Subject: Walking machine for our paraplegic research pilots

We are a rehabilitation research group and need a powered walking exoskeleton for the lower body, for people with complete paraplegia. Please plan for three a year. We aim at €80,000 each for parts and outside work; we assemble them ourselves.

The machine must stand and walk on its own with nobody in it, come up to a seated pilot from the front and dock. His back stays against the wheelchair, so nothing may sit behind him. It then has to lift him from the chair, where his hip joints are 540 mm above the floor, balance him and walk at 3 km/h. It works indoors on dry, level floors and must walk through 800 mm doorways.

Pilots weigh up to 90 kg (take 900 N) and measure up to 380 mm across the hips. They reach up to 110 mm ahead of the hip joints. Our first pilot has 440 mm from hip to knee and 372 mm from knee to ankle. We want to correct the thigh by 5 mm either way.

He wears a harness, shin shells and foot modules that we already have, with their own latches. The harness hooks onto two 8 mm pins, 120 mm apart and 302 mm above the hip joints. Each shin shell rides on two 8 mm pins, 205 and 268 mm above the ankle. The underside of the foot module is 95 mm below the ankle joint.

Two people must be able to lift the machine into a van, so keep it under 60 kg. Our bench supplies are 48 V. One charge should last a 30-minute session.

The pilot needs an emergency stop within his own reach, to IEC 60204-1. Pressing it must never let him fall.

**Design reasoning**

## What the pilot's weight asks of the joints

I take 90 kg of pilot and 55.5 kg of machine for the loads: 145.5 kg, or 1,427 N. My aim for the machine is 50 kg, so this is the cautious figure.

Rising from the chair loads the knee most in daily use. With the shank 20° forward, the knee is 127 mm ahead of the ankle (372 × sin 20°). I estimate the centre of mass 70 mm behind the ankle. Half the weight on each leg gives 714 N × 0.197 m = 141 N m.

At 3 km/h a step of 0.42 m takes 0.5 s. If the knee bends 60° and straightens again in that time, its speed peaks at 30° × 2π / 0.5 s = 377°/s.

## A waist that sits ahead of the belly

A pack behind the back is the usual place for batteries, but it would meet the wheelchair. Everything central therefore sits in front, on and between two aluminium plates 48 mm apart. The hip arms swing on fore-and-aft pins in these plates and reach back past the pilot's sides. The hip and knee drives lie outside his thighs.

Each leg has six axes: hip abduction, rotation and flexion, the knee, and ankle roll and pitch. The machine must balance without help, and fewer axes would leave it unable to place a foot freely.

The knee drive's middle is 228 mm from the centre line and the foot's is 113 mm. The knee bracket makes up most of these 115 mm.

## One drive for hips and knees

A 100:1 strain wave gear would need 8,000 rpm from the motor at a joint speed of 80 rpm. I use two planetary stages inside the bore of a flat 127 mm frameless motor. Each stage has 17, 25 and 67 teeth, so the ratio is (1 + 67/17)² = 24.42. The motor's 8.8 N m gives 215 N m before losses; I rate the joint at 200 N m peak, 80 N m continuous and 480°/s.

Four second-stage planets sit on 8 mm pins at 18.9 mm radius. Each pin carries 200 / (4 × 0.0189) = 2.65 kN. The same pins reach on into the fork's inner cheek and drive it. A second bearing on the lid carries the outer cheek, so the leg is held on both sides of the drum.

One design used four times serves the price: 12 nearly identical drives a year share their jigs and gears.

## Abduction by a screw and a crank

On one foot, with the ground force at the sole's outer edge, the lever to the abduction axis is 193 − 100 = 93 mm. That makes 133 N m, and catching a sideways sway needs more, so I set 250 N m peak. The leg drive can't give it: 250 / 24.42 = 10.2 N m at its motor.

A 15 × 5 ball screw works on a lever of 106 to 126 mm instead. At the short end it needs 250 / 0.106 = 2.36 kN, and about 2.1 N m from a motor that gives 2.4.

Hip rotation carries less. There I use a bought strain wave unit with its own bearing, at 82 N m peak.

## Two rods for the ankle

Two rotary drives at the ankle would put two drums beside the foot. Two parallel ball screws ahead of the shin share the work: together they pitch the foot, and opposed they roll it.

The pitch lever falls to about 158 mm with the toe fully down, so 170 N m needs up to 538 N in each rod. In roll the lever is only 51 mm: 70 N m needs 690 N, or 1.2 N m of the motor's 1.35. Roll therefore sizes the motor, and both peaks can't be had at once.

The roll axis rises forward at 40°. This puts its bearings 76 to 98 mm above the ankle, clear of the pilot's instep.

## Frame, feet and covers at three machines a year

Most loaded members are 7075-T6, milled or laser-cut from plate; the foot plates are 6061-T6. At this volume no casting or forging tool pays. The shank bar is 14 × 52 mm; across its two 6.6 mm holes, 200 N m gives 200,000 / (38.8 × 14² / 6) = 158 MPa. The alloy yields at about 500 MPa; fatigue at the holes is still to be worked out. Milling from plate asks for shapes that can be reached from two sides, so bends such as the knee bracket are cut as flat outlines.

Gears are hobbed and ground from case-hardening steel, and the ring gears are broached in 42CrMo4. The hip and knee drives' housings are milled from block, the screw drives' cans turned.

The covers are printed in PETG, mostly with 2.5 mm walls. Moulds for this many shapes would eat the budget. The longest covers are split to fit the printer.

The foot plate's top is 45 mm above the floor, which with the module's 95 mm puts the ankle at 140 mm. Four 2 kN load cells in each sole tell the controller where the weight is; any one of them could carry all 1,427 N.

The thigh is two lapped members, the upper one slotted, set by a wheel and clamped by four M6 screws.

## Stopping without dropping him

These gears run backwards under load, so cutting the power would fold the legs. Brakes would have to hold at least 141 / 24.42 = 5.8 N m on each knee motor and would make every drive wider and heavier.

I choose a stop of category 1. The button tells the controller to halt on both feet and lower the pilot under power. I allow 1 s to halt, 5 s for up to 0.74 m at 0.15 m/s, and 2 s to release the torque. A timer without software cuts the supplies after 10 s. The button is on the back of the waist unit, in front of the pilot's chest.

## Supply and looms

Two 24 V, 200 Wh packs in series give 48 V. From the waist, one supply cable and one bus cable run down each leg to driver boards behind the hip, on the thigh and ahead of the knee. They cross the knee near its axis, under the knee cap, so bending hardly pulls them.

Motors, bearings, ball screws, strain wave units, servo modules, load cells and the camera are bought.

## Building and servicing

Each rotary drive is built from its output side up. The second sun gets its bearings on the bench first, where an anvil can back them. Feet, lower legs and waist are built separately. The legs then hang on the hip arms by screws and pull dowels that can be drawn out again. Most covers come last; they unscrew from outside, from behind the waist or, at the pods, from the inner side. The battery drops out downward once its leads are unplugged and eight screws undone.

## Check against the brief

The brakes and the larger bearings that this list and the weak spots call for are not in the model below yet. Still to be worked out are each brake's torque, width and weight, the height at which the lowering then ends, and the bearings' sizes and the room for them. All of this must be done before the model is released for a pilot.

- **Front docking, open back:** the back is met, as only the thigh straps pass behind him; docking is to be tested. I must first ask for the chair's measures, as its wheels and armrests may meet the hip drives and pods.
- **Room for the pilot:** met in front of the belly, with 126 mm at the stop button; to be checked at the hips, where larger rotation units may take no more than 37 of the 417 mm between their housings. From 153 to 191 mm above the hip joints the arms narrow this to 376 mm beside the joints and about 275 mm at 100 mm ahead of them. Just above, the plates that hold the abduction drives from behind stand 292 mm apart. The fit round the waist is to be tested.
- **Pilot's sizes and pins:** met; thigh 440 mm with 9 mm either way, shank 372 mm, 8 mm pins 120 mm apart at 302 mm and on the shin at 205 and 268 mm. Between the shin pins the crosshead reaches as far back as their 16 mm shoulders; if the shells don't clear it, it must move. The thigh covers are printed to the set length.
- **Rising from the chair with 90 kg:** torque met, with 141 of 200 N m at the knee, or 171 with the centre of mass over the heel's edge. The hip, 310 mm behind the ankle, needs at most 714 N × 0.24 m = 171 N m. This is above the continuous rating, so heating is to be tested. The trunk can lean only about 105 − 83 = 22° forward there before the cuff presses on the waist; whether that balances him is to be worked out. If not, he needs poles or a helper.
- **Balance, empty and loaded:** to be tested. On one foot the ankle holds the ground force only to 170 / 1,427 = 119 mm ahead, so there is no full push-off from the toes.
- **3 km/h:** the knee's speed suffices, 377 against 480°/s; the gait is to be tested.
- **Dry, level floors:** the soles are rubber; their grip is to be tested.
- **800 mm doorway:** to be tested; 672 mm standing, but about 765 mm while a bent leg swings through, 8° out and turned 10° outward. That leaves 35 mm for sideways sway.
- **Under 60 kg:** to be weighed; aim 50 kg, cautious estimate 55.5 kg, both without the brakes and the larger bearings.
- **48 V:** met; motors and servo modules are rated for it.
- **30 minutes:** 400 Wh allows 800 W on average; to be tested.
- **Stop:** reach met, 362 mm above the hip joints and 126 mm ahead; lowering to be tested. IEC 60204-1 asks for a yellow background round the red button, so the plate that carries it is painted yellow: met. The 30 mm head would hide a plate 26 mm high, which is all that the button's fixing needs; at 56 × 44 mm the yellow shows on every side. A blown fuse or a dead controller still leaves the joints unbraked, so "never" is missed. All drives but those of hip rotation need spring-applied brakes after all, which take from the doorway's 35 mm and the 4.5 kg left under 60 kg. Locked legs can still topple in mid-step, so pilots walk only on an overhead safety line until tests with a dummy show that they stay up. With the heaviest pilot and no chair, I estimate that the centre of mass passes the heel by 5 to 22 mm low in the crouch; he needs poles or a helper. With brakes to hold him, the lowering must end higher, before that point.
- **€80,000:** not costed; the shared drives, printed covers and plate parts serve it, but everything must be priced before ordering.

More weak spots remain. On one foot at full hip torque, the rear one of an abduction pivot's two needle bearings, 29 mm apart, carries up to (1,250 × 202 + 200,000) / 29 = 15,600 N. The rotation unit's bearing takes the hip drive's 200 N m as a tilting moment, and 1,427 N × (143 + 80) mm = 318 N m sideways when the ground force is at the sole's inner edge, 80 mm beyond the foot's middle: 376 N m together. The ankle cans' joints sit 47 mm off the screws, which tilts the ball nuts; if these can't take it, the joints must move closer in. The strength and life of all three are to be tested. The needle bearings and the rotation unit hold the pilot up, so larger ones must be chosen by their static ratings, which may cost room at his hips and takes more of the 4.5 kg. Gear play of 0.24° at the hip is 4 mm at the floor, and the motor-side encoder doesn't see it; if balance suffers, the output needs its own encoder. The cuff presses on the waist from 105° of hip flexion, and the covers meet at 113°.

design.py (build123d, millimetres) builds the pieces and their assembly, and ends with product, the parts list, where each made piece names the folder of its shop programs. Part 1 of 4:

FILE: design.py
"""A self-balancing lower-body exoskeleton with twelve drives. It faces -y; its left leg is at +x."""

import functools
import math
from collections import defaultdict
from contextlib import contextmanager

from build123d import *


# ---------------------------------------------------------------- skeleton and stance
FOOT_X, KNEE_X, HIP_X = 113, 228, 256  # middles of foot, knee drive and hip drive, from the robot's middle
ANKLE_Z, SHANK, THIGH = 140, 372, 440
THIGH_LEAN = 3  # degrees forward, as it stands
ROLL_RISE = 40  # the ankle's roll axis rises forward
ABDUCT_X, ABDUCT_Z = 100, 172  # abduction axis, from the middle of the hip line

# ---------------------------------------------------------------- hip and knee drive: z runs from the output face to the lid
MODULE, SUN, PLANET, RING, BACKLASH = 0.9, 17, 25, 67, 0.04  # 0.24 degrees of play at the joint; the maker sorts ground gears to 0.05
STAGE = 1 + RING / SUN  # two stages give 24.42
ORBIT = MODULE * (SUN + PLANET) / 2
FIRST_PLANETS, SECOND_PLANETS = (0, 120, 240), (0, 90, 180, 270)
DRUM_R, DRUM_WAIST_R, DRUM_W, DRUM_MID = 69, 66, 47, 25.5
LUG_HALF, LUG_TOP = 38, 80
STATOR_D, STACK = 127, 20
SHANK_HEX = 11  # across the flats of both suns' shanks
CHEEK_T, INNER_CHEEK_Z, OUTER_CHEEK_Z = 8, -9, 52.5
BRIDGE_R, KNEE_BRIDGE_ANGLE = 84, 60
ENCODER_Z, ENCODER_HOLES = 60, [(-21, 0), (21, 0)]

# ---------------------------------------------------------------- screw drives: z runs from the can's thrust bearing to its lid
CAN_L, CAN_LID = 45, 8
ANKLE_CAN, ABDUCT_CAN = 70, 86
ANKLE_MOTOR, ABDUCT_MOTOR = 60, 76
ANKLE_NUT_Z, ABDUCT_NUT_Z = -89, -40  # seat of the ball nut's flange
ANKLE_LEAD, ABDUCT_LEAD = 10, 5
ROD_X, ROD_Y, ROD_Z, ROD_LEAN, ROD_OUT = 53, -225, 147, 23, 205  # fork pin on the foot; length from it to the can
KNUCKLE, KNUCKLE_PITCH, GIMBAL_BACK, GIMBAL_Z = 16, 18, 47, 53
TRUNNION_X, TRUNNION_Y, TRUNNION_Z, TRUNNION_AT = 211, -111, 232, 6
ABDUCT_SLOPE, ABDUCT_OUT = 52, 118

# ---------------------------------------------------------------- foot: y from the ankle, z from the floor
TOE_Y, HEEL_Y, FOOT_HALF, HEEL_R = -242, 112, 80, 55
TREAD_TOP, SOLE_TOP, SOLE_PLATE_TOP, PLATE_Z, PLATE_TOP = 6, 24, 29, 40, 45
RAIL_T, UPRIGHT_T, STRUT_Z = 8, 10, 108

# ---------------------------------------------------------------- waist: from the middle of the hip line
FRONT_PLATE, BACK_PLATE = (-217, -211), (-163, -155)
ARM_Z = (ABDUCT_Z - 19, ABDUCT_Z + 19)
PIPE_D, PIPE_X, PIPE_Y, PIPE_Z, PIPE_BEND, PIPE_DROP = 16, 239, -187, 296, 48, 12
GEAR_SEAT_Z = 111  # flange of the hip rotation gear
WALL = 2.5  # of all covers
PANEL_T = 5  # of the plates that carry boards and covers

PITCH = {2: 0.4, 2.5: 0.45, 3: 0.5, 4: 0.7, 5: 0.8, 6: 1, 8: 1.25}
CLEARANCE = {2: 2.4, 2.5: 2.9, 3: 3.4, 4: 4.5, 5: 5.5, 6: 6.6, 8: 9}
DOWEL_PRESS, DOWEL_PLAY = 0.03, 0.02  # a dowel's hole in aluminium: under size where it is held, over size in the mating piece
SEAT = 0.01  # a ball bearing's ring sits this much tight on its diameter, and twice as much where nothing clamps it
CUT = Mode.SUBTRACT


# ================================================================ sketches and features
def sin(degrees):
    return math.sin(math.radians(degrees))


def cos(degrees):
    return math.cos(math.radians(degrees))


def polar(r, angles):
    return [(r * cos(a), r * sin(a)) for a in angles]


def around(r, count, first=0):
    return polar(r, [first + k * 360 / count for k in range(count)])


def grid(us, vs):
    return [(u, v) for u in us for v in vs]


def both(half):
    """A whole outline from its half on the plus side."""
    return [*half, *((-p[0], *p[1:]) for p in reversed(half) if p[0])]


def rectangle(u0, u1, v0, v1, r=0):
    return [(u0, v0, r), (u1, v0, r), (u1, v1, r), (u0, v1, r)]


def spot(axis, u, v, w):
    """The point (u, v) across an axis, at w along it: (y, z) across x, (x, z) across y, (x, y) across z."""
    return Vector({"x": (w, u, v), "y": (u, w, v), "z": (u, v, w)}[axis])


def sketch(corners, axis="z", w=0):
    """A face from corners (u, v); a third figure is a corner's radius or, if negative, its chamfer."""
    points = [spot(axis, c[0], c[1], w) for c in corners]
    ends, edges = [], []
    for k, (p, corner) in enumerate(zip(points, corners)):
        size = corner[2] if len(corner) > 2 else 0
        back, on = (points[k - 1] - p).normalized(), (points[(k + 1) % len(points)] - p).normalized()
        half = math.radians(back.get_angle(on)) / 2
        reach = size / math.tan(half) if size > 0 else -size
        ends.append((p + back * reach, p + (back + on).normalized() * (size / math.sin(half) - size) if size > 0 else None, p + on * reach))
    for k, (start, middle, end) in enumerate(ends):
        if (start - ends[k - 1][2]).length > 1e-6:
            edges.append(Edge.make_line(ends[k - 1][2], start))
        if (end - start).length > 1e-6:
            edges.append(Edge.make_line(start, end) if middle is None else Edge.make_three_point_arc(start, middle, end))
    return Face(Wire(edges))


def slab(corners, axis, w0, w1, mode=Mode.ADD):
    """An outline extruded along an axis."""
    extrude(sketch(corners, axis, w0), amount=abs(w1 - w0), dir=spot(axis, 0, 0, w1 - w0).normalized(), mode=mode)


def turned(profile, mode=Mode.ADD):
    """A profile (r, z) revolved about z."""
    revolve(sketch(profile, "y"), Axis.Z, mode=mode)


def rounds(profile, axis, spots, w, way, mode):
    """A profile (r, depth) revolved at each spot, from w along the axis."""
    tool = Solid.revolve(sketch(profile, "y"), 360, Axis.Z)
    add([tool.moved(Plane(spot(axis, u, v, w), z_dir=spot(axis, 0, 0, way)).location) for u, v in spots], mode=mode)


def boss(d, axis, spots, w0, w1, mode=Mode.ADD):
    rounds(rectangle(0, d / 2, 0, abs(w1 - w0)), axis, spots, w0, w1 - w0, mode)


def bore(d, axis, spots, w0, w1, lead=0):
    """A through or flat-bottomed hole, with a lead-in chamfer at w0."""
    r, depth = d / 2, abs(w1 - w0)
    rounds([(0, 0), *([(r + lead, 0), (r, lead)] if lead else [(r, 0)]), (r, depth), (0, depth)], axis, spots, w0, w1 - w0, CUT)


def drilled(d, axis, spots, w0, w1):
    """A blind hole that ends in the drill's point."""
    r, depth = d / 2, abs(w1 - w0)
    rounds([(0, 0), (r, 0), (r, depth), (0, depth + r / math.tan(math.radians(59)))], axis, spots, w0, w1 - w0, CUT)


def tapped(size, axis, spots, w0, w1):
    """A blind thread from w0 to w1, drilled two pitches deeper."""
    bore(size, axis, spots, w0, w1)
    drilled(size - PITCH[size], axis, spots, w0, w1 + math.copysign(2 * PITCH[size], w1 - w0))


def cleared(size, axis, spots, w0, w1):
    bore(CLEARANCE[size], axis, spots, w0, w1)


def doweled(axis, spots, w0, way):
    """Blind seats that hold one half of a 6 x 16 dowel."""
    drilled(6 - DOWEL_PRESS, axis, spots, w0, w0 + 9 * way)


def countersunk(size, axis, spots, w0, w1):
    """Clearance for an ISO 10642 screw whose head lies at w0."""
    r, head, depth = CLEARANCE[size] / 2, 1.12 * size, abs(w1 - w0)
    rounds([(0, 0), (head, 0), (r, head - r), (r, depth), (0, depth)], axis, spots, w0, w1 - w0, CUT)


def flipped(part):
    """The piece for the other side."""
    return mirror(part, Plane.YZ)


def tooth_outline(teeth, tip, root, play, first=0):
    """Involute teeth of 20 degrees, the first one centred at the angle first: a list of flanks, each from root to tip or back."""
    pitch = MODULE * teeth / 2
    base = pitch * cos(20)
    involute = lambda r: math.degrees(math.sqrt(max(r * r / base**2 - 1, 0)) - math.acos(min(base / r, 1)))
    half = lambda r: 90 / teeth - math.degrees(play / 2 / pitch) + involute(pitch) - involute(r)
    low = max(base, root)
    radii = [root] * (root < base) + [low + (tip - low) * f for f in (0, 0.15, 0.4, 0.7, 1)]
    return [[polar(r, [first + k * 360 / teeth + way * half(r)])[0] for r in radii[::-way]] for k in range(teeth) for way in (-1, 1)]


def gear_sketch(flanks, z):
    edges = []
    for k, flank in enumerate(flanks):
        edges += [Edge.make_line((*flanks[k - 1][-1], z), (*flank[0], z)), Edge.make_spline([Vector(*p, z) for p in flank])]
    return Face(Wire(edges))


def teeth_sketch(teeth, z):
    return gear_sketch(tooth_outline(teeth, MODULE * (teeth / 2 + 1), MODULE * (teeth / 2 - 1.25), BACKLASH), z)


def hexagon(across):
    return around(across / 2 / cos(30), 6)


# ================================================================ cover surfaces
def soft_line(points, blend):
    """Edges through points, each corner blended over up to that length."""
    edges, start = [], points[0]
    for back, p, on in zip(points, points[1:], points[2:]):
        a, b = (p + (q - p) * min(0.4, blend / (q - p).length) for q in (back, on))
        edges += [Edge.make_line(start, a), Edge.make_bezier(a, p, b)]
        start = b
    return [*edges, Edge.make_line(start, points[-1])]


def more_rows(rows, count):
    """More rows (w, point, point, ...), closer toward the ends, on curves that never overshoot the given ones."""
    flat = [[v for p in row[1:] for v in p] for row in rows]
    steps = [b[0] - a[0] for a, b in zip(rows, rows[1:])]
    rates = [[(v - u) / h for u, v in zip(a, b)] for a, b, h in zip(flat, flat[1:], steps)]
    slopes = [rates[0], *([2 * p * q / (p + q) if p * q > 0 else 0 for p, q in zip(a, b)] for a, b in zip(rates, rates[1:])), rates[-1]]
    for i in range(count):
        w = rows[0][0] + sum(steps) * (1 - cos(180 * i / (count - 1))) / 2
        k = max(j for j in range(len(steps)) if (w - rows[j][0]) / steps[j] > -1e-9)
        t, h = (w - rows[k][0]) / steps[k], steps[k]
        r = [(1 + 2 * t) * (1 - t) ** 2 * a + t * (1 - t) ** 2 * h * p + t * t * (3 - 2 * t) * b + t * t * (t - 1) * h * q for a, b, p, q in zip(flat[k], flat[k + 1], slopes[k], slopes[k + 1])]
        yield w, list(zip(r[::2], r[1::2]))


@functools.cache
def channel(rows, axis, blend, count=26):
    """A cover of open section lofted along an axis. A row gives its creases anticlockwise, on the outside."""
    wires = []
    for w, line in more_rows(rows, count):
        ways = [Vector(b[0] - a[0], b[1] - a[1]).normalized() for a, b in zip(line, line[1:])]
        inward = [(a + b) / (1 + a.dot(b)) for a, b in zip([ways[0], *ways], [*ways, ways[-1]])]
        outer = [spot(axis, u, v, w) for u, v in line]
        inner = [spot(axis, u - WALL * n.Y, v + WALL * n.X, w) for (u, v), n in zip(line, inward)][::-1]
        wires.append(Wire([*soft_line(outer, blend), Edge.make_line(outer[-1], inner[0]), *soft_line(inner, blend - 1), Edge.make_line(inner[-1], outer[0])]))
    return Solid.make_loft(wires)


@functools.cache
def dome(outline, levels, axis, middle, inset=0, blend=60):
    """A closed outline lofted along an axis through levels (w, share of its size about the middle)."""
    wires = []
    for w, share in levels:
        offsets = [Vector(u - middle[0], v - middle[1]) * share for u, v in outline]
        points = [spot(axis, middle[0] + p.X, middle[1] + p.Y, w) for p in (o - o.normalized() * inset for o in offsets)]
        edges = soft_line([points[-1], *points, points[0]], blend * share)[1:-1]
        wires.append(Wire([*edges, Edge.make_line(edges[-1] @ 1, edges[0] @ 0)]))
    return Solid.make_loft(wires)


def panelled(points, panels, whole=False, crease=34):
    """A cover of curved panels, which flow into each other unless they meet at more than the crease angle.
    A panel names its corners anticlockwise from outside; whole adds the mirrored half."""
    at = {name: Vector(p) for name, p in points.items()}
    rings = [panel.split() for panel in panels.split(",")]
    if whole:
        at |= {"-" + name: Vector(-p.X, p.Y, p.Z) for name, p in at.items()}
        rings += [[name if at[name].X == 0 else "-" + name for name in reversed(ring)] for ring in rings]
    normals, sides = defaultdict(dict), {}
    for j, ring in enumerate(rings):
        for k, name in enumerate(ring):
            on, back = at[ring[(k + 1) % len(ring)]] - at[name], at[ring[k - 1]] - at[name]
            normals[name][j] = on.cross(back).normalized() * on.get_angle(back)
            sides[ring[k - 1], name] = j
    inside = {}
    for name, near in normals.items():
        mean = sum(near.values(), Vector()).normalized()
        inside[name] = at[name] - mean * (WALL / max(0.6, min(mean.dot(n.normalized()) for n in near.values())))

    def bow(a, b):
        """How far the edge from a to b leaves its chord, a third along."""
        beside, step = [normals[a][sides[side]] for side in ((a, b), (b, a)) if side in sides], (at[b] - at[a]) / 3
        smooth = [sum((n for n in normals[a].values() if n.get_angle(own) < crease), Vector()).normalized() for own in beside]
        return sum((n * -step.dot(n) for n in smooth), Vector()) / len(smooth)

    def curve(place, a, b):
        step = (place[b] - place[a]) / 3
        return [place[a]] * 4 if a == b else [place[a], place[a] + step + bow(a, b), place[b] - step + bow(b, a), place[b]]

    def patch(place, ring):
        a, b, c, d = (ring * 2)[:4]
        first, last, starts, ends = curve(place, a, b), curve(place, d, c), curve(place, a, d), curve(place, b, c)
        between = lambda p, q, k: p + (q - p) * (k / 3)
        return [[between(first[j], last[j], i) + between(starts[i] - between(first[0], last[0], i), ends[i] - between(first[3], last[3], i), j) for j in range(4)] for i in range(4)]

    nets = [patch(place, ring) for place in (at, inside) for ring in rings] + [[curve(at, a, b), curve(inside, a, b)] for a, b in sides if (b, a) not in sides]
    return Solid(Shell([Face.make_bezier_surface(net) for net in nets])).fix()


def posts(skin, axis, spots, way, d=10):
    """Posts from their feet (u, v, w) out to a cover's wall."""
    out = spot(axis, 0, 0, way)
    for u, v, w in spots:
        foot = spot(axis, u, v, w)
        add(min(Solid.make_cylinder(d / 2, 160, Plane(foot, z_dir=out)).cut(skin.moved(Pos(out))).solids(), key=lambda s: s.center().dot(out)))


def screw_posts(skin, axis, spots, way):
    """Posts that take an M3 screw from outside, its head 3 above the foot."""
    posts(skin, axis, spots, way)
    for u, v, w in spots:
        rounds([(0, 0), (1.7, 0), (1.7, 3), (3.2, 3), (3.2, 160), (0, 160)], axis, [(u, v)], w, way, CUT)


# ================================================================ covers
WAIST_SKIN = {
    # middle line, then the face
    "slot": (0, -240, 302), "brow": (0, -262, 284), "nose": (0, -265, 254), "lip": (0, -259, 236), "notch": (0, -250, 230),
    "slot1": (90, -235, 302), "brow1": (86, -259, 284), "nose1": (84, -262, 254), "lip1": (50, -258, 236), "notch1": (46, -249, 230),
    "lip2": (74, -255, 216), "notch2": (66, -246, 214), "chin": (104, -236, 168), "notch3": (96, -228, 170), "chin1": (130, -232, 163),
    "slot2": (134, -225, 331), "brow2": (128, -252, 303), "nose2": (122, -259, 262), "jowl": (128, -252, 208), "jowl1": (156, -249, 198),
    "slot3": (166, -216, 354), "brow3": (172, -236, 338), "bezel": (170, -243, 323), "bezel1": (141, -258, 286), "bezel2": (173, -254, 226),
    "eye": (172, -229, 314), "eye1": (153, -246, 278), "eye2": (172, -244, 240),
    # shoulder
    "vee": (178, -212, 361), "vee1": (108, -208, 337), "crown": (128, -166, 384), "crown1": (176, -176, 370), "crown2": (190, -112, 352), "crown3": (222, -74, 330),
    "ridge": (196, -216, 355), "ridge1": (222, -178, 349), "ridge2": (246, -128, 329), "ridge3": (250, -76, 320),
    "bezel3": (196, -226, 342), "bezel4": (224, -190, 338), "bezel5": (251, -146, 320), "eye3": (194, -210, 331), "eye4": (216, -180, 329), "eye5": (241, -146, 314),
    # band and jaw
    "band": (256, -184, 292), "band1": (228, -228, 272), "band2": (176, -254, 226), "eye6": (246, -180, 291), "eye7": (221, -220, 273), "eye8": (175, -244, 239),
    "hem": (265, -76, 291), "hem1": (265, -120, 294), "hem2": (265, -162, 276), "hem3": (260, -192, 256), "hem4": (236, -226, 236), "hem5": (204, -243, 208),
    "jaw": (196, -222, 166), "jaw1": (206, -200, 148), "jaw2": (170, -216, 153),
}
SEAM = 2  # between two covers
FACE_POSTS = [(x, z, BACK_PLATE[0]) for x in (-102, 102) for z in (228, 270)]
CHEEK_SCREW, CHEEK_POST = (229, 251, BACK_PLATE[0]), (136, 353, BACK_PLATE[0])


def make_face_cover():
    skin = panelled(WAIST_SKIN, """slot brow brow1 slot1, brow nose nose1 brow1, nose lip lip1 nose1, lip notch notch1 lip1, lip1 notch1 notch2 lip2, lip2 notch2 notch3 chin,
        nose1 lip1 lip2, nose1 lip2 jowl nose2, lip2 chin chin1 jowl, jowl chin1 jowl1, nose2 jowl jowl1 bezel2, brow1 nose1 nose2 brow2, nose2 bezel2 bezel1, brow2 nose2 bezel1,
        slot1 brow1 brow2 slot2, slot2 brow2 brow3 slot3, brow2 bezel1 bezel brow3, bezel1 eye1 eye bezel, bezel1 bezel2 eye2 eye1""", whole=True)
    with BuildPart() as cover:
        add(skin)
        posts(skin, "y", FACE_POSTS, -1, 9)
        drilled(2.3, "y", [p[:2] for p in FACE_POSTS], BACK_PLATE[0], BACK_PLATE[0] - 10)
    return cover.part


@functools.cache
def make_left_cheek_cover():
    """Shoulder, window frame and jaw; parted from the face to fit the printer"""
    moved = {name: (WAIST_SKIN[name][0] + SEAM, *WAIST_SKIN[name][1:]) for name in ("slot3", "brow3", "bezel", "eye", "jowl1", "chin1")}
    skin = panelled(WAIST_SKIN | moved, """slot3 brow3 ridge vee, brow3 bezel bezel3 ridge, bezel eye eye3 bezel3, bezel3 eye3 eye4 bezel4, bezel4 eye4 eye5 bezel5, ridge bezel3 bezel4 ridge1,
        ridge1 bezel4 bezel5 ridge2, vee1 vee crown1 crown, vee ridge ridge1 crown1, crown crown1 crown2, crown1 ridge1 ridge2 crown2, crown2 ridge2 ridge3 crown3, ridge2 hem1 hem ridge3,
        ridge2 bezel5 hem1, bezel5 band hem2 hem1, bezel5 eye5 eye6 band, band eye6 eye7 band1, band1 eye7 eye8 band2, band hem3 hem2, band band1 hem4 hem3, band1 band2 hem5 hem4,
        band2 jowl1 jaw hem5, jowl1 chin1 jaw2 jaw, jaw2 jaw1 jaw""")
    with BuildPart() as cover:
        add(skin)
        screw_posts(skin, "y", [CHEEK_SCREW], -1)
        posts(skin, "y", [CHEEK_POST], -1, 9)
        drilled(2.3, "y", [CHEEK_POST[:2]], BACK_PLATE[0], BACK_PLATE[0] - 10)
    return cover.part


def make_right_cheek_cover():
    return flipped(make_left_cheek_cover())


WING = ((-74, (265, 291), (251, 320), (236, 325), (222, 329)), (-20, (265, 284), (255, 307), (238, 315), (222, 314)), (60, (265, 272), (257, 291), (240, 297), (224, 294)),
        (120, (265, 261), (258, 274), (246, 279), (234, 276)), (150, (264, 258), (260, 265), (254, 267), (247, 265)))
WING_SCREWS = (-58, 67)
PIPE_KINK = -30  # where the pipe starts to drop


def pipe_top(y):
    return PIPE_Z + PIPE_D / 2 / (cos(PIPE_DROP) if y > PIPE_KINK else 1) - max(y - PIPE_KINK, 0) * math.tan(math.radians(PIPE_DROP))


@functools.cache
def make_left_wing():
    skin = channel(WING, "y", 6)
    with BuildPart() as cover:
        add(skin)
        screw_posts(skin, "z", [(PIPE_X, y, pipe_top(y - 5)) for y in WING_SCREWS], 1)
        y = WING_SCREWS[1]  # the rear post's foot follows the pipe's drop
        boss(10, "z", [(PIPE_X, y)], pipe_top(y + 6), pipe_top(y - 5))
        cleared(3, "z", [(PIPE_X, y)], pipe_top(y + 6), pipe_top(y - 5))
        slab([(y - 5, pipe_top(y - 5)), (y + 6, pipe_top(y + 6)), (y - 5, pipe_top(y + 6))], "x", PIPE_X - 6, PIPE_X + 6, CUT)
    return cover.part


def make_right_wing():
    return flipped(make_left_wing())


TOP_SKIN = {
    "rear": (0, -156, 398), "rim": (0, -168, 402), "tray": (0, -178, 390), "tray0": (0, -216, 342), "nose": (0, -226, 337), "edge": (0, -232, 318),
    "rear1": (62, -155, 396), "rim1": (62, -167, 400), "tray1": (58, -177, 388), "rear2": (123, -157, 383), "rim2": (124, -168, 384), "tray2": (100, -181, 376),
    "tray3": (82, -202, 352), "nose1": (92, -208, 352), "edge1": (104, -210, 338), "tray4": (48, -215, 342), "nose2": (54, -224, 337), "edge2": (58, -230, 318),
}
TOP_POSTS = [(x, 364, BACK_PLATE[0]) for x in (-76, 76)]
RADIO = Pos(0, -197, 366) * Rot(51.6, 0, 0)  # middle of the tray


def make_top_cover():
    skin = panelled(TOP_SKIN, """rear rim rim1 rear1, rear1 rim1 rim2 rear2, rim tray tray1 rim1, rim1 tray1 tray2 rim2, tray tray0 tray4 tray1, tray1 tray4 tray3 tray2,
        rim2 tray2 tray3 nose1, tray3 tray4 nose2 nose1, tray0 nose nose2 tray4, nose edge edge2 nose2, nose2 edge2 edge1 nose1, rim2 nose1 edge1""", whole=True)
    with BuildPart() as cover:
        add(skin)
        posts(skin, "y", TOP_POSTS, -1, 9)
        drilled(2.3, "y", [p[:2] for p in TOP_POSTS], BACK_PLATE[0], BACK_PLATE[0] - 10)
        add(Solid.make_box(70, 22, 6).moved(RADIO * Pos(-35, 0, -2)))  # pad for the radio
    return cover.part


HIP_COVER = ((38, 268), (-20, 126), (-56, 124), (-204, 192), (-222, 224), (-156, 297))
HIP_COVER_X = 306
HIP_COVER_SCREWS = [(-72, 222), (-142, 242), (-106, 196)]


@functools.cache
def make_left_hip_cover():
    middle, x = (-90, 215), HIP_COVER_X
    skin = dome(HIP_COVER, ((x, 1), (x + 7, 0.97), (x + 13, 0.9), (x + 16, 0.8)), "x", middle, 0, 16)
    with BuildPart() as cover:
        add(skin)
        add(dome(HIP_COVER, ((x - 1, 1), (x + 6, 0.97), (x + 11, 0.9), (x + 16 - WALL, 0.8)), "x", middle, 4, 16), mode=CUT)
        boss(10, "x", HIP_COVER_SCREWS, x + 1, x + 15)
        cleared(3, "x", HIP_COVER_SCREWS, x + 1, x + 4)
        bore(6.4, "x", HIP_COVER_SCREWS, x + 4, x + 17)
        for k in range(3):  # vents
            slab([(-4 - 3 * k, 250 - 8 * k), (-34 - 5 * k, 253 - 8 * k), (-36 - 5 * k, 249 - 8 * k), (-5 - 3 * k, 246 - 8 * k)], "x", x + 5, x + 17, CUT)
            slab([(-84 - 16 * k, 259 - 2 * k), (-92 - 16 * k, 259 - 2 * k), (-74 - 16 * k, 236 + 2 * k), (-66 - 16 * k, 236 + 2 * k)], "x", x + 5, x + 17, CUT)
        slab([(-42, 255), (-50, 256), (-62, 236), (-55, 235)], "x", x + 5, x + 17, CUT)
    return cover.part


def make_right_hip_cover():
    return flipped(make_left_hip_cover())


POD = ((74, 190), (74, 60), (112, 32), (160, 36), (184, 92), (184, 186))
POD_X = 238
POD_POSTS = [(88, 179), (156, 52)]


@functools.cache
def make_left_pod():
    """Shell over the drivers of abduction and rotation, behind the hip."""
    middle, x = (128, 115), POD_X
    with BuildPart() as cover:
        add(dome(POD, ((x, 1), (x + 20, 1), (x + 38, 0.97), (x + 50, 0.86)), "x", middle, 0, 14))
        add(dome(POD, ((x - 1, 1), (x + 20, 1), (x + 37, 0.97), (x + 50 - WALL, 0.86)), "x", middle, 3.5, 14), mode=CUT)
        boss(9, "x", POD_POSTS, x, x + 49)
        drilled(2.3, "x", POD_POSTS, x, x + 10)
        for back, z0, z1 in ((108, 30, 66), (90, 132, 172)):  # looms
            slab(rectangle(66, back, z0, z1), "x", x - 1, x + 36, CUT)
        slab(rectangle(100, 116.2, 180, 200), "x", x + 18, x + 34.2, CUT)  # power plug
    return cover.part


def make_right_pod():
    return flipped(make_left_pod())


# Thigh covers: z from the hip axis, x from the robot's middle
BLADE = ((-420, (233, -90), (256, -86), (268, -80), (272, -70)), (-375, (247, -87), (272, -77), (290, -38), (285, -22)), (-321, (262, -86), (285, -70), (303, 6), (291, 22)),
         (-227, (288, -65), (307, -48), (322, 33), (308, 47)), (-130, (298, -39), (319, -23), (331, 48), (318, 62)), (-35, (302, -9), (324, 5), (336, 68), (324, 82)),
         (20, (303, 10), (323, 22), (333, 86), (322, 100)), (75, (305, 35), (317, 42), (322, 72), (314, 81)), (108, (306, 51), (313, 54), (314, 62), (308, 67)))
COVER_SPLIT = -215  # blade and rear cover are in two halves, to fit the printer
UPPER_X, LOWER_X, MEMBER_HALF, MEMBER_Y = (236, 256), (216, 236), 32, 22
BLADE_SCREWS = [(-MEMBER_Y, -182, UPPER_X[1]), (-MEMBER_Y, -327, LOWER_X[1])]
BLADE_PEGS = [(MEMBER_Y, -200, UPPER_X[1]), (MEMBER_Y, -245, UPPER_X[1])]


def keep_half(k):
    """The upper (0) or the lower (1) half of a long cover."""
    slab(rectangle(180, 400, -150, 200), "z", COVER_SPLIT + (0.15, -0.15)[k], (-500, 200)[k], CUT)


@functools.cache
def blade_half(k):
    skin = channel(BLADE, "z", 9)
    with BuildPart() as cover:
        add(skin)
        screw_posts(skin, "x", [BLADE_SCREWS[k]], 1)
        posts(skin, "x", [BLADE_PEGS[k]], 1)
        boss(4.2, "x", [BLADE_PEGS[k][:2]], UPPER_X[1] - 4, UPPER_X[1])
        keep_half(k)
    return cover.part


def make_left_upper_blade():
    return blade_half(0)


def make_left_lower_blade():
    return blade_half(1)


def make_right_upper_blade():
    return flipped(blade_half(0))


def make_right_lower_blade():
    return flipped(blade_half(1))


THIGH_FRONT = ((-428, (189, -66), (192, -82), (212, -86), (229, -85)), (-375, (191, -44), (194, -78), (224, -87), (244, -87)), (-321, (197, -40), (201, -72), (238, -86), (259, -86)),
               (-227, (210, -38), (218, -58), (262, -68), (284, -66)), (-130, (220, -36), (227, -56), (280, -56), (295, -41)), (-88, (226, -38), (233, -54), (277, -54), (284, -38)))
FRONT_SCREWS = [(242, -97, -MEMBER_HALF), (270, -97, -MEMBER_HALF), (226, -335, -MEMBER_HALF)]
CUFF_Y, CUFF_X, CUFF_FRONT, CUFF_REAR = -92, 196, (226, -286), (78, -245)  # faces and places of the cuff's two posts


@functools.cache
def make_left_thigh_front():
    skin = channel(THIGH_FRONT, "z", 12)
    with BuildPart() as cover:
        add(skin)
        screw_posts(skin, "y", FRONT_SCREWS, -1)
        bore(13, "y", [CUFF_FRONT], CUFF_Y, -MEMBER_HALF)
    return cover.part


def make_right_thigh_front():
    return flipped(make_left_thigh_front())


THIGH_REAR = ((-356, (283, 8), (285, 62), (266, 82), (206, 92)), (-300, (293, 35), (296, 82), (276, 101), (208, 116)), (-240, (304, 49), (306, 100), (285, 120), (211, 130)),
              (-135, (316, 66), (318, 126), (296, 146), (217, 140)), (-45, (322, 85), (321, 150), (299, 168), (222, 146)), (-10, (322, 99), (319, 148), (302, 164), (268, 158)),
              (26, (320, 105), (319, 126), (310, 136), (296, 134)), (60, (316, 94), (315, 104), (309, 110), (299, 109)))
REAR_SCREWS = [[(246, z, MEMBER_HALF) for z in (-118, -196)], [(226, z, MEMBER_HALF) for z in (-244, -320)]]  # of the upper and the lower half


@functools.cache
def rear_half(k):
    skin = channel(THIGH_REAR, "z", 12)
    with BuildPart() as cover:
        add(skin)
        screw_posts(skin, "y", REAR_SCREWS[k], 1)
        slab([(200, -96), (291, -66, 16), (291, 70), (200, 70)], "y", 100, 180, CUT)  # clears the pod as the leg swings back
        keep_half(k)
    return cover.part


def make_left_upper_rear_cover():
    return rear_half(0)


def make_left_lower_rear_cover():
    return rear_half(1)


def make_right_upper_rear_cover():
    return flipped(rear_half(0))


def make_right_lower_rear_cover():
    return flipped(rear_half(1))


TRUSS = [(8, 6, 6), (134, -40, 6), (126, -232, 30), (88, -338, 8), (-34, -338, 6), (-32, -130, 40), (-44, -62, 12)]
TRUSS_WINDOWS = [[(16, -39), (-16, -67), (20, -114)], [(-14, -127), (20, -171), (-14, -196)], [(24, -211), (-8, -232), (24, -264)], [(56, -59), (113, -76), (110, -184), (56, -193)]]
TRUSS_TOP_X, TRUSS_LEAN, TRUSS_T = 212, 2.5, 5
TRUSS_FRAME = Pos(TRUSS_TOP_X, 0, 0) * Rot(0, TRUSS_LEAN, 0)
TRUSS_SCREWS = [(MEMBER_Y, -140, UPPER_X[0]), (-MEMBER_Y, -296, LOWER_X[0])]


@functools.cache
def make_left_truss():
    """The thigh's inner panel, with triangular openings. Its posts are square to the thigh, and it lies flat on x = 0."""
    with BuildPart() as panel:
        slab(TRUSS, "x", 0, TRUSS_T)
        for window in TRUSS_WINDOWS:
            slab([(*p, 2) for p in window], "x", 0, TRUSS_T, CUT)
        chamfer(faces().sort_by(Axis.X)[0].edges(), 2.5)
    skin = panel.part.solid().moved(TRUSS_FRAME)
    with BuildPart() as cover:
        add(skin)
        screw_posts(skin, "x", TRUSS_SCREWS, -1)
        bore(13, "x", [CUFF_REAR], CUFF_X, LOWER_X[0])
    with BuildPart() as flat:
        add(cover.part.solid().transform_shape(Matrix(TRUSS_FRAME.inverse().wrapped.Transformation())))
    return flat.part


def make_right_truss():
    return flipped(make_left_truss())


KNEE_CAP = ((-20, 60), (48, 48), (72, -22), (6, -68), (-70, -68), (-122, -44), (-64, 6))  # y and z from the knee axis
KNEE_CAP_X = 266
CHEEK_TAPS = [(x, -50) for x in (-12, 12)]


@functools.cache
def make_left_knee_cap():
    middle, x = (-12, -12), KNEE_CAP_X
    spots = [(-u * cos(KNEE_BRIDGE_ANGLE) + v * sin(KNEE_BRIDGE_ANGLE), u * sin(KNEE_BRIDGE_ANGLE) + v * cos(KNEE_BRIDGE_ANGLE)) for u, v in CHEEK_TAPS]
    with BuildPart() as cap:
        add(dome(KNEE_CAP, ((x, 1), (x + 12, 0.93), (x + 23, 0.78), (x + 31, 0.56)), "x", middle, 0, 34))
        add(dome(KNEE_CAP, ((x - 1, 1), (x + 11, 0.93), (x + 21, 0.78), (x + 27.5, 0.56)), "x", middle, 4, 34), mode=CUT)
        posts(cap.part.solid(), "x", [(*p, x - 2) for p in spots], 1)
        cleared(3, "x", spots, x - 2, x + 1)
        bore(6.4, "x", spots, x + 1, x + 32)
        slab([(0, 0), (-45, 80), (100, 80), (100, -90), (22, -90)], "x", x - 1, x + 6.1, CUT)  # the looms sweep through here as the knee bends
        for k in range(6):  # grooves in two directions
            slab([(-30 + 7 * k, 19 - 1.5 * k), (-27 + 7 * k, 19 - 1.5 * k), (-29 + 7 * k, 2 - 6 * k), (-32 + 7 * k, 4 - 6 * k)], "x", x + 30, x + 32, CUT)
            slab([(-36 - 1.5 * k, 1 - 7 * k), (-37 - 1.5 * k, -2 - 7 * k), (6 - 8 * k, -38 - 0.6 * k), (9 - 8 * k, -37 - 0.6 * k)], "x", x + 30, x + 32, CUT)
    return cap.part


def make_right_knee_cap():
    return flipped(make_left_knee_cap())


FAIRING = ((-238, (83, 34), (90, 39), (90, 48), (83, 53)), (-185, (86, 28), (99, 36), (103, 58), (88, 77)), (-115, (90, 25), (103, 34), (111, 70), (93, 94)),
           (-40, (92, 28), (103, 40), (114, 78), (97, 100)), (15, (92, 33), (101, 44), (110, 78), (97, 97)), (52, (88, 31), (96, 39), (101, 60), (91, 74)), (76, (84, 28), (91, 33), (92, 42), (85, 48)))
FAIRING_SCREWS = [(-180, 56, FOOT_HALF), (-60, 56, FOOT_HALF)]


@functools.cache
def make_left_fairing():
    skin = channel(FAIRING, "y", 7)
    with BuildPart() as cover:
        add(skin)
        screw_posts(skin, "x", FAIRING_SCREWS, 1)
    return cover.part


def make_right_fairing():
    return flipped(make_left_fairing())


# ================================================================ standard and bought parts
SOCKET = {2.5: (4.5, 2), 3: (5.5, 2.5), 4: (7, 3), 5: (8.5, 4), 6: (10, 5)}  # ISO 4762: head, key
BUTTON = {3: (5.7, 1.65, 2), 4: (7.6, 2.2, 2.5), 5: (9.5, 2.75, 3), 6: (10.5, 3.3, 4)}  # ISO 7380: head, height, key
# bore, outside, width, grams
BEARINGS = {"683": (3, 7, 3, 0.4), "6000": (10, 26, 8, 19), "6804": (20, 32, 7, 18), "6805": (25, 37, 7, 22), "6907": (35, 55, 10, 75), "6810": (50, 65, 7, 52), "6815": (75, 95, 10, 150)}
NEEDLES = {"HK0408": (4, 8, 8, 1.6), "HK0810": (8, 12, 10, 3), "HK1616": (16, 22, 16, 14)}
CUP_PRESS, PLANET_PRESS = 0.03, 0.01  # a drawn cup's bore is this much under size: in aluminium (R6), and in a hardened planet (N6)
PULL_DOWEL_L = 20  # ISO 8735: its inner thread draws it out of a blind hole
TAPER = (20, 42, 15)  # tapered roller bearing 32004


@functools.cache
def make_screw(kind, size, length):
    r, tip = size / 2, [(0, -length), (size / 2 - 0.12 * size, -length), (size / 2, 0.12 * size - length)]
    with BuildPart() as screw:
        if kind == "Cap":
            top, (head, key) = size, SOCKET[size]
            turned([*tip, (r, 0), (head / 2, 0), (head / 2, top, -0.1 * size), (0, top)])
        elif kind == "Button":
            head, top, key = BUTTON[size]
            turned([*tip, (r, 0), (head / 2, 0), (head / 2, 0.2 * top), (0.4 * head, 0.68 * top), (0.24 * head, top), (0, top)])
        elif kind == "Countersunk":
            top, key = 0, BUTTON[size][2]
            turned([*tip, (r, -0.62 * size), (1.12 * size, 0), (0, 0)])
        else:
            top, key = 2.2, 1.8
            turned([*tip, (r, 0), (2.8, 0), (2.8, top, -0.8), (0, top)])
        slab(hexagon(key), "z", top - 0.4 * size, top, CUT)
    return screw.part


@functools.cache
def make_shoulder_screw(d, length):
    thread, reach, head, high, key = {8: (6, 11, 13, 5.5, 4), 10: (8, 13, 16, 7, 5)}[d]  # ISO 7379
    with BuildPart() as screw:
        turned([(0, -reach), (thread / 2, -reach, -0.6), (thread / 2, 0), (d / 2 - 0.01, 0), (d / 2 - 0.01, length), (head / 2, length), (head / 2, length + high, -0.6), (0, length + high)])
        slab(hexagon(key), "z", length + high - 3, length + high, CUT)
    return screw.part


def make_pull_dowel():
    with BuildPart() as dowel:
        turned([(0, 0), (3, 0, -0.4), (3, PULL_DOWEL_L, -0.4), (0, PULL_DOWEL_L)])
        tapped(4, "z", [(0, 0)], PULL_DOWEL_L, PULL_DOWEL_L - 6)
    return dowel.part


@functools.cache
def make_ring(inside, outside, width, edge=0):
    """Spacers, washers, magnets, dowels and needle bearings."""
    with BuildPart() as ring:
        turned([(inside / 2, 0, -edge * (inside > 0)), (outside / 2, 0, -edge), (outside / 2, width, -edge), (inside / 2, width, -edge * (inside > 0))])
    return ring.part


def make_bearing_ring(name, outer):
    d, big, width, _ = BEARINGS[name]
    section = (big - d) / 2
    return make_ring(d + 0.66 * section, big, width, 0.15 + 0.15 * (d > 5)) if outer else make_ring(d, d + 0.62 * section, width, 0.15 + 0.15 * (d > 5))


@functools.cache
def make_taper_ring(cup):
    d, big, width = TAPER  # the cup's back lies on z = 0
    with BuildPart() as ring:
        turned([(16.5, 0), (big / 2, 0, -0.5), (big / 2, 12), (19.5, 12)] if cup else [(d / 2, 1, -0.3), (16.7, 1), (19.4, 11.8), (15, 13), (15, width), (d / 2, width, -0.5)])
    return ring.part


def make_lock_nut():
    with BuildPart() as nut:  # KM4, M20 x 1
        turned([(10, 0), (11.8, 0), (16, 1.5), (16, 6), (10, 6)])
        with PolarLocations(16, 4):
            Box(4, 4, 14, mode=CUT)
    return nut.part


@functools.cache
def make_stator(outside, inside, stack, ends):
    with BuildPart() as stator:
        turned([(inside / 2, 0), (inside / 2 + 1, 0), (inside / 2 + 1, -ends, -1), (outside / 2 - 2.5, -ends, -1), (outside / 2 - 2.5, 0), (outside / 2, 0, -0.3), (outside / 2, stack, -0.3),
                (outside / 2 - 2.5, stack), (outside / 2 - 2.5, stack + ends, -1), (inside / 2 + 1, stack + ends, -1), (inside / 2 + 1, stack), (inside / 2, stack)])
    return stator.part


NUT_SCREWS = around(18, 4, 45)


def make_ball_nut():
    with BuildPart() as nut:  # its flange seats on z = 0
        turned([(7.55, -8), (22, -8, -0.5), (22, 0), (13.99, 0), (13.99, 34, -0.5), (7.55, 34)])
        cleared(4, "z", NUT_SCREWS, -8, 0)
        bore(7.4, "z", NUT_SCREWS, -8, -3.5)
    return nut.part


def screw_flank(z0, z1):
    grooves = [(r, z + dz) for z in range(z0 + 6, z1 - 6, 5) for r, dz in ((7.5, -1.3), (6.4, 0), (7.5, 1.3))]
    return [(7.5, z0), *grooves, (7.5, z1)]


FORK_TOP, ANKLE_SCREW_END, EYE_NECK, ABDUCT_SCREW_END = 28, 253, 16, -75


def make_ankle_screw():
    with BuildPart() as screw:  # z from the fork's pin
        turned([(0, FORK_TOP - 4), (4.99, FORK_TOP - 4, -0.4), (4.99, FORK_TOP), *screw_flank(FORK_TOP, ANKLE_SCREW_END), (0, ANKLE_SCREW_END)])
        tapped(6, "z", [(0, 0)], FORK_TOP - 4, FORK_TOP + 10)
    return screw.part


def make_abduction_screw():
    end = TRUNNION_AT + ABDUCT_OUT - EYE_NECK
    with BuildPart() as screw:
        turned([(0, ABDUCT_SCREW_END), *screw_flank(ABDUCT_SCREW_END, end), (3, end), (3, end + 8, -0.6), (0, end + 8)])
    return screw.part


READER_SCREWS = [(-13, -22), (13, -22)]


def make_encoder_reader():
    with BuildPart() as reader:
        slab(rectangle(-18, 18, -27, -16.4, 1.5), "z", 0, 13)
        cleared(2.5, "z", READER_SCREWS, 0, 13)
        bore(5, "z", READER_SCREWS, 13, 10)
    return reader.part


# Strain wave unit, size 20: its flange seats on z = 0 and its output looks up
STRAIN_WAVE_HOLLOW_OD = 95  # flange diameter
STRAIN_WAVE_HOLLOW_FT = 8  # flange thickness
STRAIN_WAVE_HOLLOW_PCD = 84  # flange bolt circle
STRAIN_WAVE_HOLLOW_N = 12  # flange screws
STRAIN_WAVE_HOLLOW_HOLE = 3.5  # flange screw holes
STRAIN_WAVE_HOLLOW_BODY = 74  # body diameter below and above the flange, h7 below
STRAIN_WAVE_HOLLOW_DEPTH = 25.5  # body below the seat
STRAIN_WAVE_HOLLOW_OUTZ = 19  # output face above the seat
STRAIN_WAVE_HOLLOW_L = 51.5  # length of the hollow shaft, which is the length over all
STRAIN_WAVE_HOLLOW_BORE = 21  # free bore for cables
STRAIN_WAVE_HOLLOW_SHAFT = 26  # shaft diameter at the output
STRAIN_WAVE_HOLLOW_OUTD = 62  # output face diameter
STRAIN_WAVE_HOLLOW_OPCD = 46  # output bolt circle
STRAIN_WAVE_HOLLOW_ON = 8  # output threads
STRAIN_WAVE_HOLLOW_OM = 4  # output thread
STRAIN_WAVE_HOLLOW_IND = 34  # input end diameter, h7
STRAIN_WAVE_HOLLOW_IPCD = 27.5  # input bolt circle
STRAIN_WAVE_HOLLOW_IM = 3  # input threads, six, for a pulley or rotor


def make_strain_wave_hollow_housing():
    up = (Align.CENTER, Align.CENTER, Align.MIN)
    with BuildPart() as case:
        with Locations((0, 0, -STRAIN_WAVE_HOLLOW_DEPTH)):
            Cylinder(STRAIN_WAVE_HOLLOW_BODY / 2, STRAIN_WAVE_HOLLOW_DEPTH + STRAIN_WAVE_HOLLOW_OUTZ - 1, align=up)
        chamfer(case.edges().filter_by(GeomType.CIRCLE), 0.8)
        Cylinder(STRAIN_WAVE_HOLLOW_OD / 2, STRAIN_WAVE_HOLLOW_FT, align=up)
        with Locations((0, 0, STRAIN_WAVE_HOLLOW_FT)):
            with PolarLocations(STRAIN_WAVE_HOLLOW_PCD / 2, STRAIN_WAVE_HOLLOW_N):
                Hole(STRAIN_WAVE_HOLLOW_HOLE / 2, STRAIN_WAVE_HOLLOW_FT)
        with BuildSketch(Plane.XY.offset(0.2 * STRAIN_WAVE_HOLLOW_DEPTH - STRAIN_WAVE_HOLLOW_DEPTH)):  # joint of the input cover
            Circle(STRAIN_WAVE_HOLLOW_BODY / 2 + 1)
            Circle(STRAIN_WAVE_HOLLOW_BODY / 2 - 0.4, mode=Mode.SUBTRACT)
        extrude(amount=0.5, mode=Mode.SUBTRACT)
        with Locations((0, 0, -STRAIN_WAVE_HOLLOW_DEPTH)):
            with PolarLocations(0.43 * STRAIN_WAVE_HOLLOW_BODY, 6, start_angle=30):  # sunk screws of the cover
                Cylinder(0.035 * STRAIN_WAVE_HOLLOW_BODY, 4, mode=Mode.SUBTRACT)
        with Locations((0, 0, 2)):  # the output turns in here, on its rollers
            Cylinder(STRAIN_WAVE_HOLLOW_OUTD / 2 + 0.45, STRAIN_WAVE_HOLLOW_OUTZ, align=up, mode=Mode.SUBTRACT)
        Hole(STRAIN_WAVE_HOLLOW_SHAFT / 2 + 0.45)
    return case.part


def make_strain_wave_hollow_output():
    with BuildPart() as disc:
        with Locations((0, 0, 2.3)):
            Cylinder(STRAIN_WAVE_HOLLOW_OUTD / 2, STRAIN_WAVE_HOLLOW_OUTZ - 2.3, align=(Align.CENTER, Align.CENTER, Align.MIN))
        chamfer(disc.edges().filter_by(GeomType.CIRCLE), 0.5)
        with Locations((0, 0, STRAIN_WAVE_HOLLOW_OUTZ)):
            with PolarLocations(STRAIN_WAVE_HOLLOW_OPCD / 2, STRAIN_WAVE_HOLLOW_ON):
                Hole(STRAIN_WAVE_HOLLOW_OM / 2, 1.5 * STRAIN_WAVE_HOLLOW_OM)
            Cylinder(STRAIN_WAVE_HOLLOW_SHAFT / 2 + 2.5, 2, mode=Mode.SUBTRACT)  # seat of the shaft's seal
        Hole(STRAIN_WAVE_HOLLOW_SHAFT / 2 + 0.45)
    return disc.part


def make_strain_wave_hollow_input_shaft():
    low, up = STRAIN_WAVE_HOLLOW_OUTZ + 1 - STRAIN_WAVE_HOLLOW_L, (Align.CENTER, Align.CENTER, Align.MIN)
    with BuildPart() as shaft:
        with Locations((0, 0, low)):
            Cylinder(STRAIN_WAVE_HOLLOW_SHAFT / 2, STRAIN_WAVE_HOLLOW_L, align=up)
            Cylinder(STRAIN_WAVE_HOLLOW_IND / 2, -STRAIN_WAVE_HOLLOW_DEPTH - 0.4 - low, align=up)
        with Locations((0, 0, low)):
            with PolarLocations(STRAIN_WAVE_HOLLOW_IPCD / 2, 6):
                Cylinder(STRAIN_WAVE_HOLLOW_IM / 2, 9, mode=Mode.SUBTRACT)
        Hole(STRAIN_WAVE_HOLLOW_BORE / 2)
        chamfer(shaft.faces().sort_by(Axis.Z)[-1].edges(), 0.5)
    return shaft.part


GEAR_FLANGE_SCREWS, GEAR_OUTPUT_SCREWS, GEAR_INPUT_SCREWS = around(STRAIN_WAVE_HOLLOW_PCD / 2, STRAIN_WAVE_HOLLOW_N), around(STRAIN_WAVE_HOLLOW_OPCD / 2, STRAIN_WAVE_HOLLOW_ON), around(STRAIN_WAVE_HOLLOW_IPCD / 2, 6)
GEAR_OUTPUT_Z, GEAR_INPUT_Z = STRAIN_WAVE_HOLLOW_OUTZ, STRAIN_WAVE_HOLLOW_OUTZ + 1 - STRAIN_WAVE_HOLLOW_L

EMERGENCY_STOP_D = 16  # threaded body in the hole
EMERGENCY_STOP_COLLAR = 20  # collar diameter
EMERGENCY_STOP_COLLAR_H = 5  # collar height
EMERGENCY_STOP_HEAD = 30  # mushroom head diameter
EMERGENCY_STOP_HEAD_H = 14  # head height
EMERGENCY_STOP_RISE = 27  # head's top above the panel, without a key
EMERGENCY_STOP_TRAVEL = 4  # travel to the latch
EMERGENCY_STOP_KEY_D = 0  # lock barrel in the head, 0 for twist release
EMERGENCY_STOP_PANEL = 2  # panel thickness that it is drawn for
EMERGENCY_STOP_MAX_PANEL = 3.5  # thickest panel
EMERGENCY_STOP_NUT = 20  # fixing ring diameter
EMERGENCY_STOP_NUT_H = 4  # fixing ring height
EMERGENCY_STOP_DEEP = 28  # depth behind the panel's front, without solder tabs
EMERGENCY_STOP_BLOCK_W = 8.8  # width of one contact block

EMERGENCY_STOP_BLOCK_L = 17.8  # length of the contact blocks
EMERGENCY_STOP_BLOCKS = 2  # contact blocks side by side
EMERGENCY_STOP_SCREW = 0  # head of a terminal screw, turned from behind (0: solder tabs)
EMERGENCY_STOP_TERM_W = 2.8  # solder tab's width (0: screw terminals)
EMERGENCY_STOP_TERM_T = 0.5  # solder tab's thickness
EMERGENCY_STOP_TERM_L = 6  # solder tab's length


def make_emergency_stop_body():
    with BuildPart() as body:
        Cylinder(EMERGENCY_STOP_COLLAR / 2, EMERGENCY_STOP_COLLAR_H, align=(Align.CENTER, Align.CENTER, Align.MIN))
        fillet(body.edges().group_by(Axis.Z)[-1], 1.2)
        Cylinder(EMERGENCY_STOP_D / 2, EMERGENCY_STOP_MAX_PANEL + EMERGENCY_STOP_NUT_H + 2, rotation=(180, 0, 0), align=(Align.CENTER, Align.CENTER, Align.MIN))
        with Locations((0, 0, EMERGENCY_STOP_COLLAR_H)):
            Cylinder(0.41 * EMERGENCY_STOP_D + 0.15, 2 * EMERGENCY_STOP_TRAVEL + 2, mode=Mode.SUBTRACT)  # the head's stem slides here
    return body.part


def make_emergency_stop_head():
    with BuildPart() as head:
        with Locations((0, 0, EMERGENCY_STOP_RISE - EMERGENCY_STOP_HEAD_H / 2)):
            Cylinder(EMERGENCY_STOP_HEAD / 2, EMERGENCY_STOP_HEAD_H)
        fillet(head.edges().group_by(Axis.Z)[-1], 0.5 * EMERGENCY_STOP_HEAD_H)
        fillet(head.edges().group_by(Axis.Z)[0], 1.5)
        with Locations((0, 0, EMERGENCY_STOP_COLLAR_H - 0.8)):
            Cylinder(0.41 * EMERGENCY_STOP_D, EMERGENCY_STOP_RISE - EMERGENCY_STOP_COLLAR_H - 2, align=(Align.CENTER, Align.CENTER, Align.MIN))
        if EMERGENCY_STOP_KEY_D:
            with Locations((0, 0, EMERGENCY_STOP_RISE - 1)):
                Cylinder(EMERGENCY_STOP_KEY_D / 2, 5, align=(Align.CENTER, Align.CENTER, Align.MIN))
            with Locations((0, 0, EMERGENCY_STOP_RISE + 4)):
                Box(2, 0.55 * EMERGENCY_STOP_KEY_D, 6, mode=Mode.SUBTRACT)  # keyway
        else:
            with BuildSketch(Plane.XY.offset(EMERGENCY_STOP_RISE)):  # arrows that show the way to turn
                for a in (0, 120, 240):
                    SlotArc(CenterArc((0, 0), 0.19 * EMERGENCY_STOP_HEAD, a, 60), 0.035 * EMERGENCY_STOP_HEAD)
                    with Locations(Location((0.19 * EMERGENCY_STOP_HEAD * math.cos(math.radians(a)), 0.19 * EMERGENCY_STOP_HEAD * math.sin(math.radians(a)), 0), (0, 0, a + 30))):
                        RegularPolygon(0.07 * EMERGENCY_STOP_HEAD, 3)
            extrude(amount=-0.7, mode=Mode.SUBTRACT)
    return head.part


def make_emergency_stop_nut():
    with BuildPart() as nut:
        with Locations((0, 0, -EMERGENCY_STOP_PANEL - EMERGENCY_STOP_NUT_H / 2)):
            Cylinder(EMERGENCY_STOP_NUT / 2, EMERGENCY_STOP_NUT_H)
            with PolarLocations(EMERGENCY_STOP_NUT / 2, 12):
                Cylinder(0.05 * EMERGENCY_STOP_NUT, EMERGENCY_STOP_NUT_H, mode=Mode.SUBTRACT)
            Cylinder(EMERGENCY_STOP_D / 2, EMERGENCY_STOP_NUT_H, mode=Mode.SUBTRACT)
    return nut.part


def make_emergency_stop_contacts():
    top = -EMERGENCY_STOP_MAX_PANEL - EMERGENCY_STOP_NUT_H - 2
    with BuildPart() as contacts:
        with Locations((0, 0, top - 3)):
            Box(EMERGENCY_STOP_COLLAR, EMERGENCY_STOP_COLLAR, 6)  # coupling on the body's end
        fillet(contacts.edges().filter_by(Axis.Z), 2)
        with Locations((0, 0, (top - 6 - EMERGENCY_STOP_DEEP) / 2)):
            with GridLocations(EMERGENCY_STOP_BLOCK_W, 0, EMERGENCY_STOP_BLOCKS, 1):
                Box(EMERGENCY_STOP_BLOCK_W - 0.3, EMERGENCY_STOP_BLOCK_L, EMERGENCY_STOP_DEEP + top - 6)
        if EMERGENCY_STOP_SCREW:
            with GridLocations(EMERGENCY_STOP_BLOCK_W, EMERGENCY_STOP_BLOCK_L, EMERGENCY_STOP_BLOCKS, 2):
                with Locations((0, 0, 8 - EMERGENCY_STOP_DEEP)):
                    Box(4.5, 12, 4.5, mode=Mode.SUBTRACT)  # the wire goes in at the block's end
            with GridLocations(EMERGENCY_STOP_BLOCK_W, EMERGENCY_STOP_BLOCK_L - 10, EMERGENCY_STOP_BLOCKS, 2):
                with Locations((0, 0, -EMERGENCY_STOP_DEEP)):
                    Cylinder(EMERGENCY_STOP_SCREW / 2 + 0.5, 6, mode=Mode.SUBTRACT)
                with Locations((0, 0, 2.2 - EMERGENCY_STOP_DEEP)):
                    Cylinder(EMERGENCY_STOP_SCREW / 2, 2.4)  # terminal screw, sunk
                with Locations((0, 0, 1 - EMERGENCY_STOP_DEEP)):
                    Box(EMERGENCY_STOP_SCREW, 1, 1.6, mode=Mode.SUBTRACT)
        else:
            with Locations((0, 0, -EMERGENCY_STOP_DEEP - EMERGENCY_STOP_TERM_L / 2)):
                with GridLocations(EMERGENCY_STOP_BLOCK_W, EMERGENCY_STOP_BLOCK_L - 1.6 * EMERGENCY_STOP_TERM_W, EMERGENCY_STOP_BLOCKS, 2):
                    Box(EMERGENCY_STOP_TERM_W, EMERGENCY_STOP_TERM_T, EMERGENCY_STOP_TERM_L)
    return contacts.part


# ================================================================ hip and knee drive
LID_SCREWS, RING_SCREWS = around(66.25, 12, 15), around(35, 12, 15)
RING_DOWELS = polar(35, (30, 150, 210, 330))
OUTPUT_ANGLES = [a + b for a in SECOND_PLANETS for b in (28, 62)]
OUTPUT_SCREWS, KNEE_OUTPUT_SCREWS = (polar(ORBIT, [a + turn for a in OUTPUT_ANGLES]) for turn in (0, KNEE_BRIDGE_ANGLE))
LUG_SCREWS, LUG_DOWELS = (grid([LUG_TOP - 11], (DRUM_MID - half, DRUM_MID + half)) for half in (6, 16))  # the dowels carry the leg's moments into the saddle's ears
BAND_Z, BAND_ARC, BAND_END = (15, 35), (138, 402), 20  # the sunk band round the drum, and the radius at its ends
RING_Z, SECOND_Z, CARRIER_Z, FIRST_Z = (13.5, 43), (13.5, 28), (28.5, 33), (33.5, 43)
STATOR_Z, BELL_TOP, LID_BEARING_Z = 16, 46, 47
LEAD_HOLE, LUG_LEAD_HOLE = [(0, 55)], [(0, 40.5)]  # the hip's motor leads leave by the lid, the knee's by the lug


def make_drive_housing():
    flank = math.sqrt(DRUM_R**2 - LUG_HALF**2)
    with BuildPart() as housing:
        Cylinder(DRUM_R, DRUM_W, align=(Align.CENTER, Align.CENTER, Align.MIN))
        slab(both([(LUG_HALF, flank - 5), (LUG_HALF, LUG_TOP, -5.5)]), "z", 0, DRUM_W)
        fillet([edge for edge in edges().filter_by(Axis.Z) if abs(edge.center().Y - flank) < 0.1], 11)
        turned([(0, 0), (30.5, 0), (30.5, 2.5), (32.5 - SEAT / 2, 2.5), (32.5 - SEAT / 2, RING_Z[0], -0.5), (37.5 + SEAT / 2, RING_Z[0], -0.5), (37.5 + SEAT / 2, 3.5),
                (39.5, 3.5), (39.5, 2.5), (62, 2.5), (62, STATOR_Z), (STATOR_D / 2 + 0.02, STATOR_Z), (STATOR_D / 2 + 0.02, DRUM_W - 0.4), (STATOR_D / 2 + 0.42, DRUM_W), (0, DRUM_W)], CUT)
        with BuildSketch(Plane.XY.offset(BAND_Z[0])) as band:
            SlotArc(CenterArc((0, 0), DRUM_WAIST_R + BAND_END, BAND_ARC[0], BAND_ARC[1] - BAND_ARC[0]), 2 * BAND_END)
        extrude(band.sketch, amount=BAND_Z[1] - BAND_Z[0], mode=CUT)
        tapped(2.5, "z", LID_SCREWS, DRUM_W, DRUM_W - 7)
        countersunk(3, "z", RING_SCREWS, 0, RING_Z[0])
        bore(3 + DOWEL_PLAY, "z", RING_DOWELS, 0, RING_Z[0])
        bore(8, "y", LUG_LEAD_HOLE, LUG_TOP, 62)
        for way in (-1, 1):
            tapped(5, "x", LUG_SCREWS, way * LUG_HALF, way * (LUG_HALF - 11))
            drilled(6 - DOWEL_PRESS, "x", LUG_DOWELS, way * LUG_HALF, way * (LUG_HALF + SADDLE_T - PULL_DOWEL_L - 1))
    return housing.part


def make_drive_lid():
    w = DRUM_W
    with BuildPart() as lid:
        turned([(17, ENCODER_Z), (17, LID_BEARING_Z + 7), (18.5 - SEAT, LID_BEARING_Z + 7), (18.5 - SEAT, w, -0.4), (61, w), (61, w - 2), (STATOR_D / 2 - 0.05, w - 2, -0.4), (STATOR_D / 2 - 0.05, w), (DRUM_R, w), (DRUM_R, w + 2),
                (63.5, w + 2), (62, w + 3.5), (27, w + 3.5), (27, OUTER_CHEEK_Z), (25 + SEAT / 2, OUTER_CHEEK_Z), (25 + SEAT / 2, ENCODER_Z, -0.4)])
        cleared(2.5, "z", LID_SCREWS, w + 2, w)
        tapped(2.5, "z", ENCODER_HOLES, ENCODER_Z, ENCODER_Z - 5)
        bore(8, "z", LEAD_HOLE, w + 3.5, w)  # motor leads
    return lid.part


BELL_WINDOWS = around(27, 6, 30)
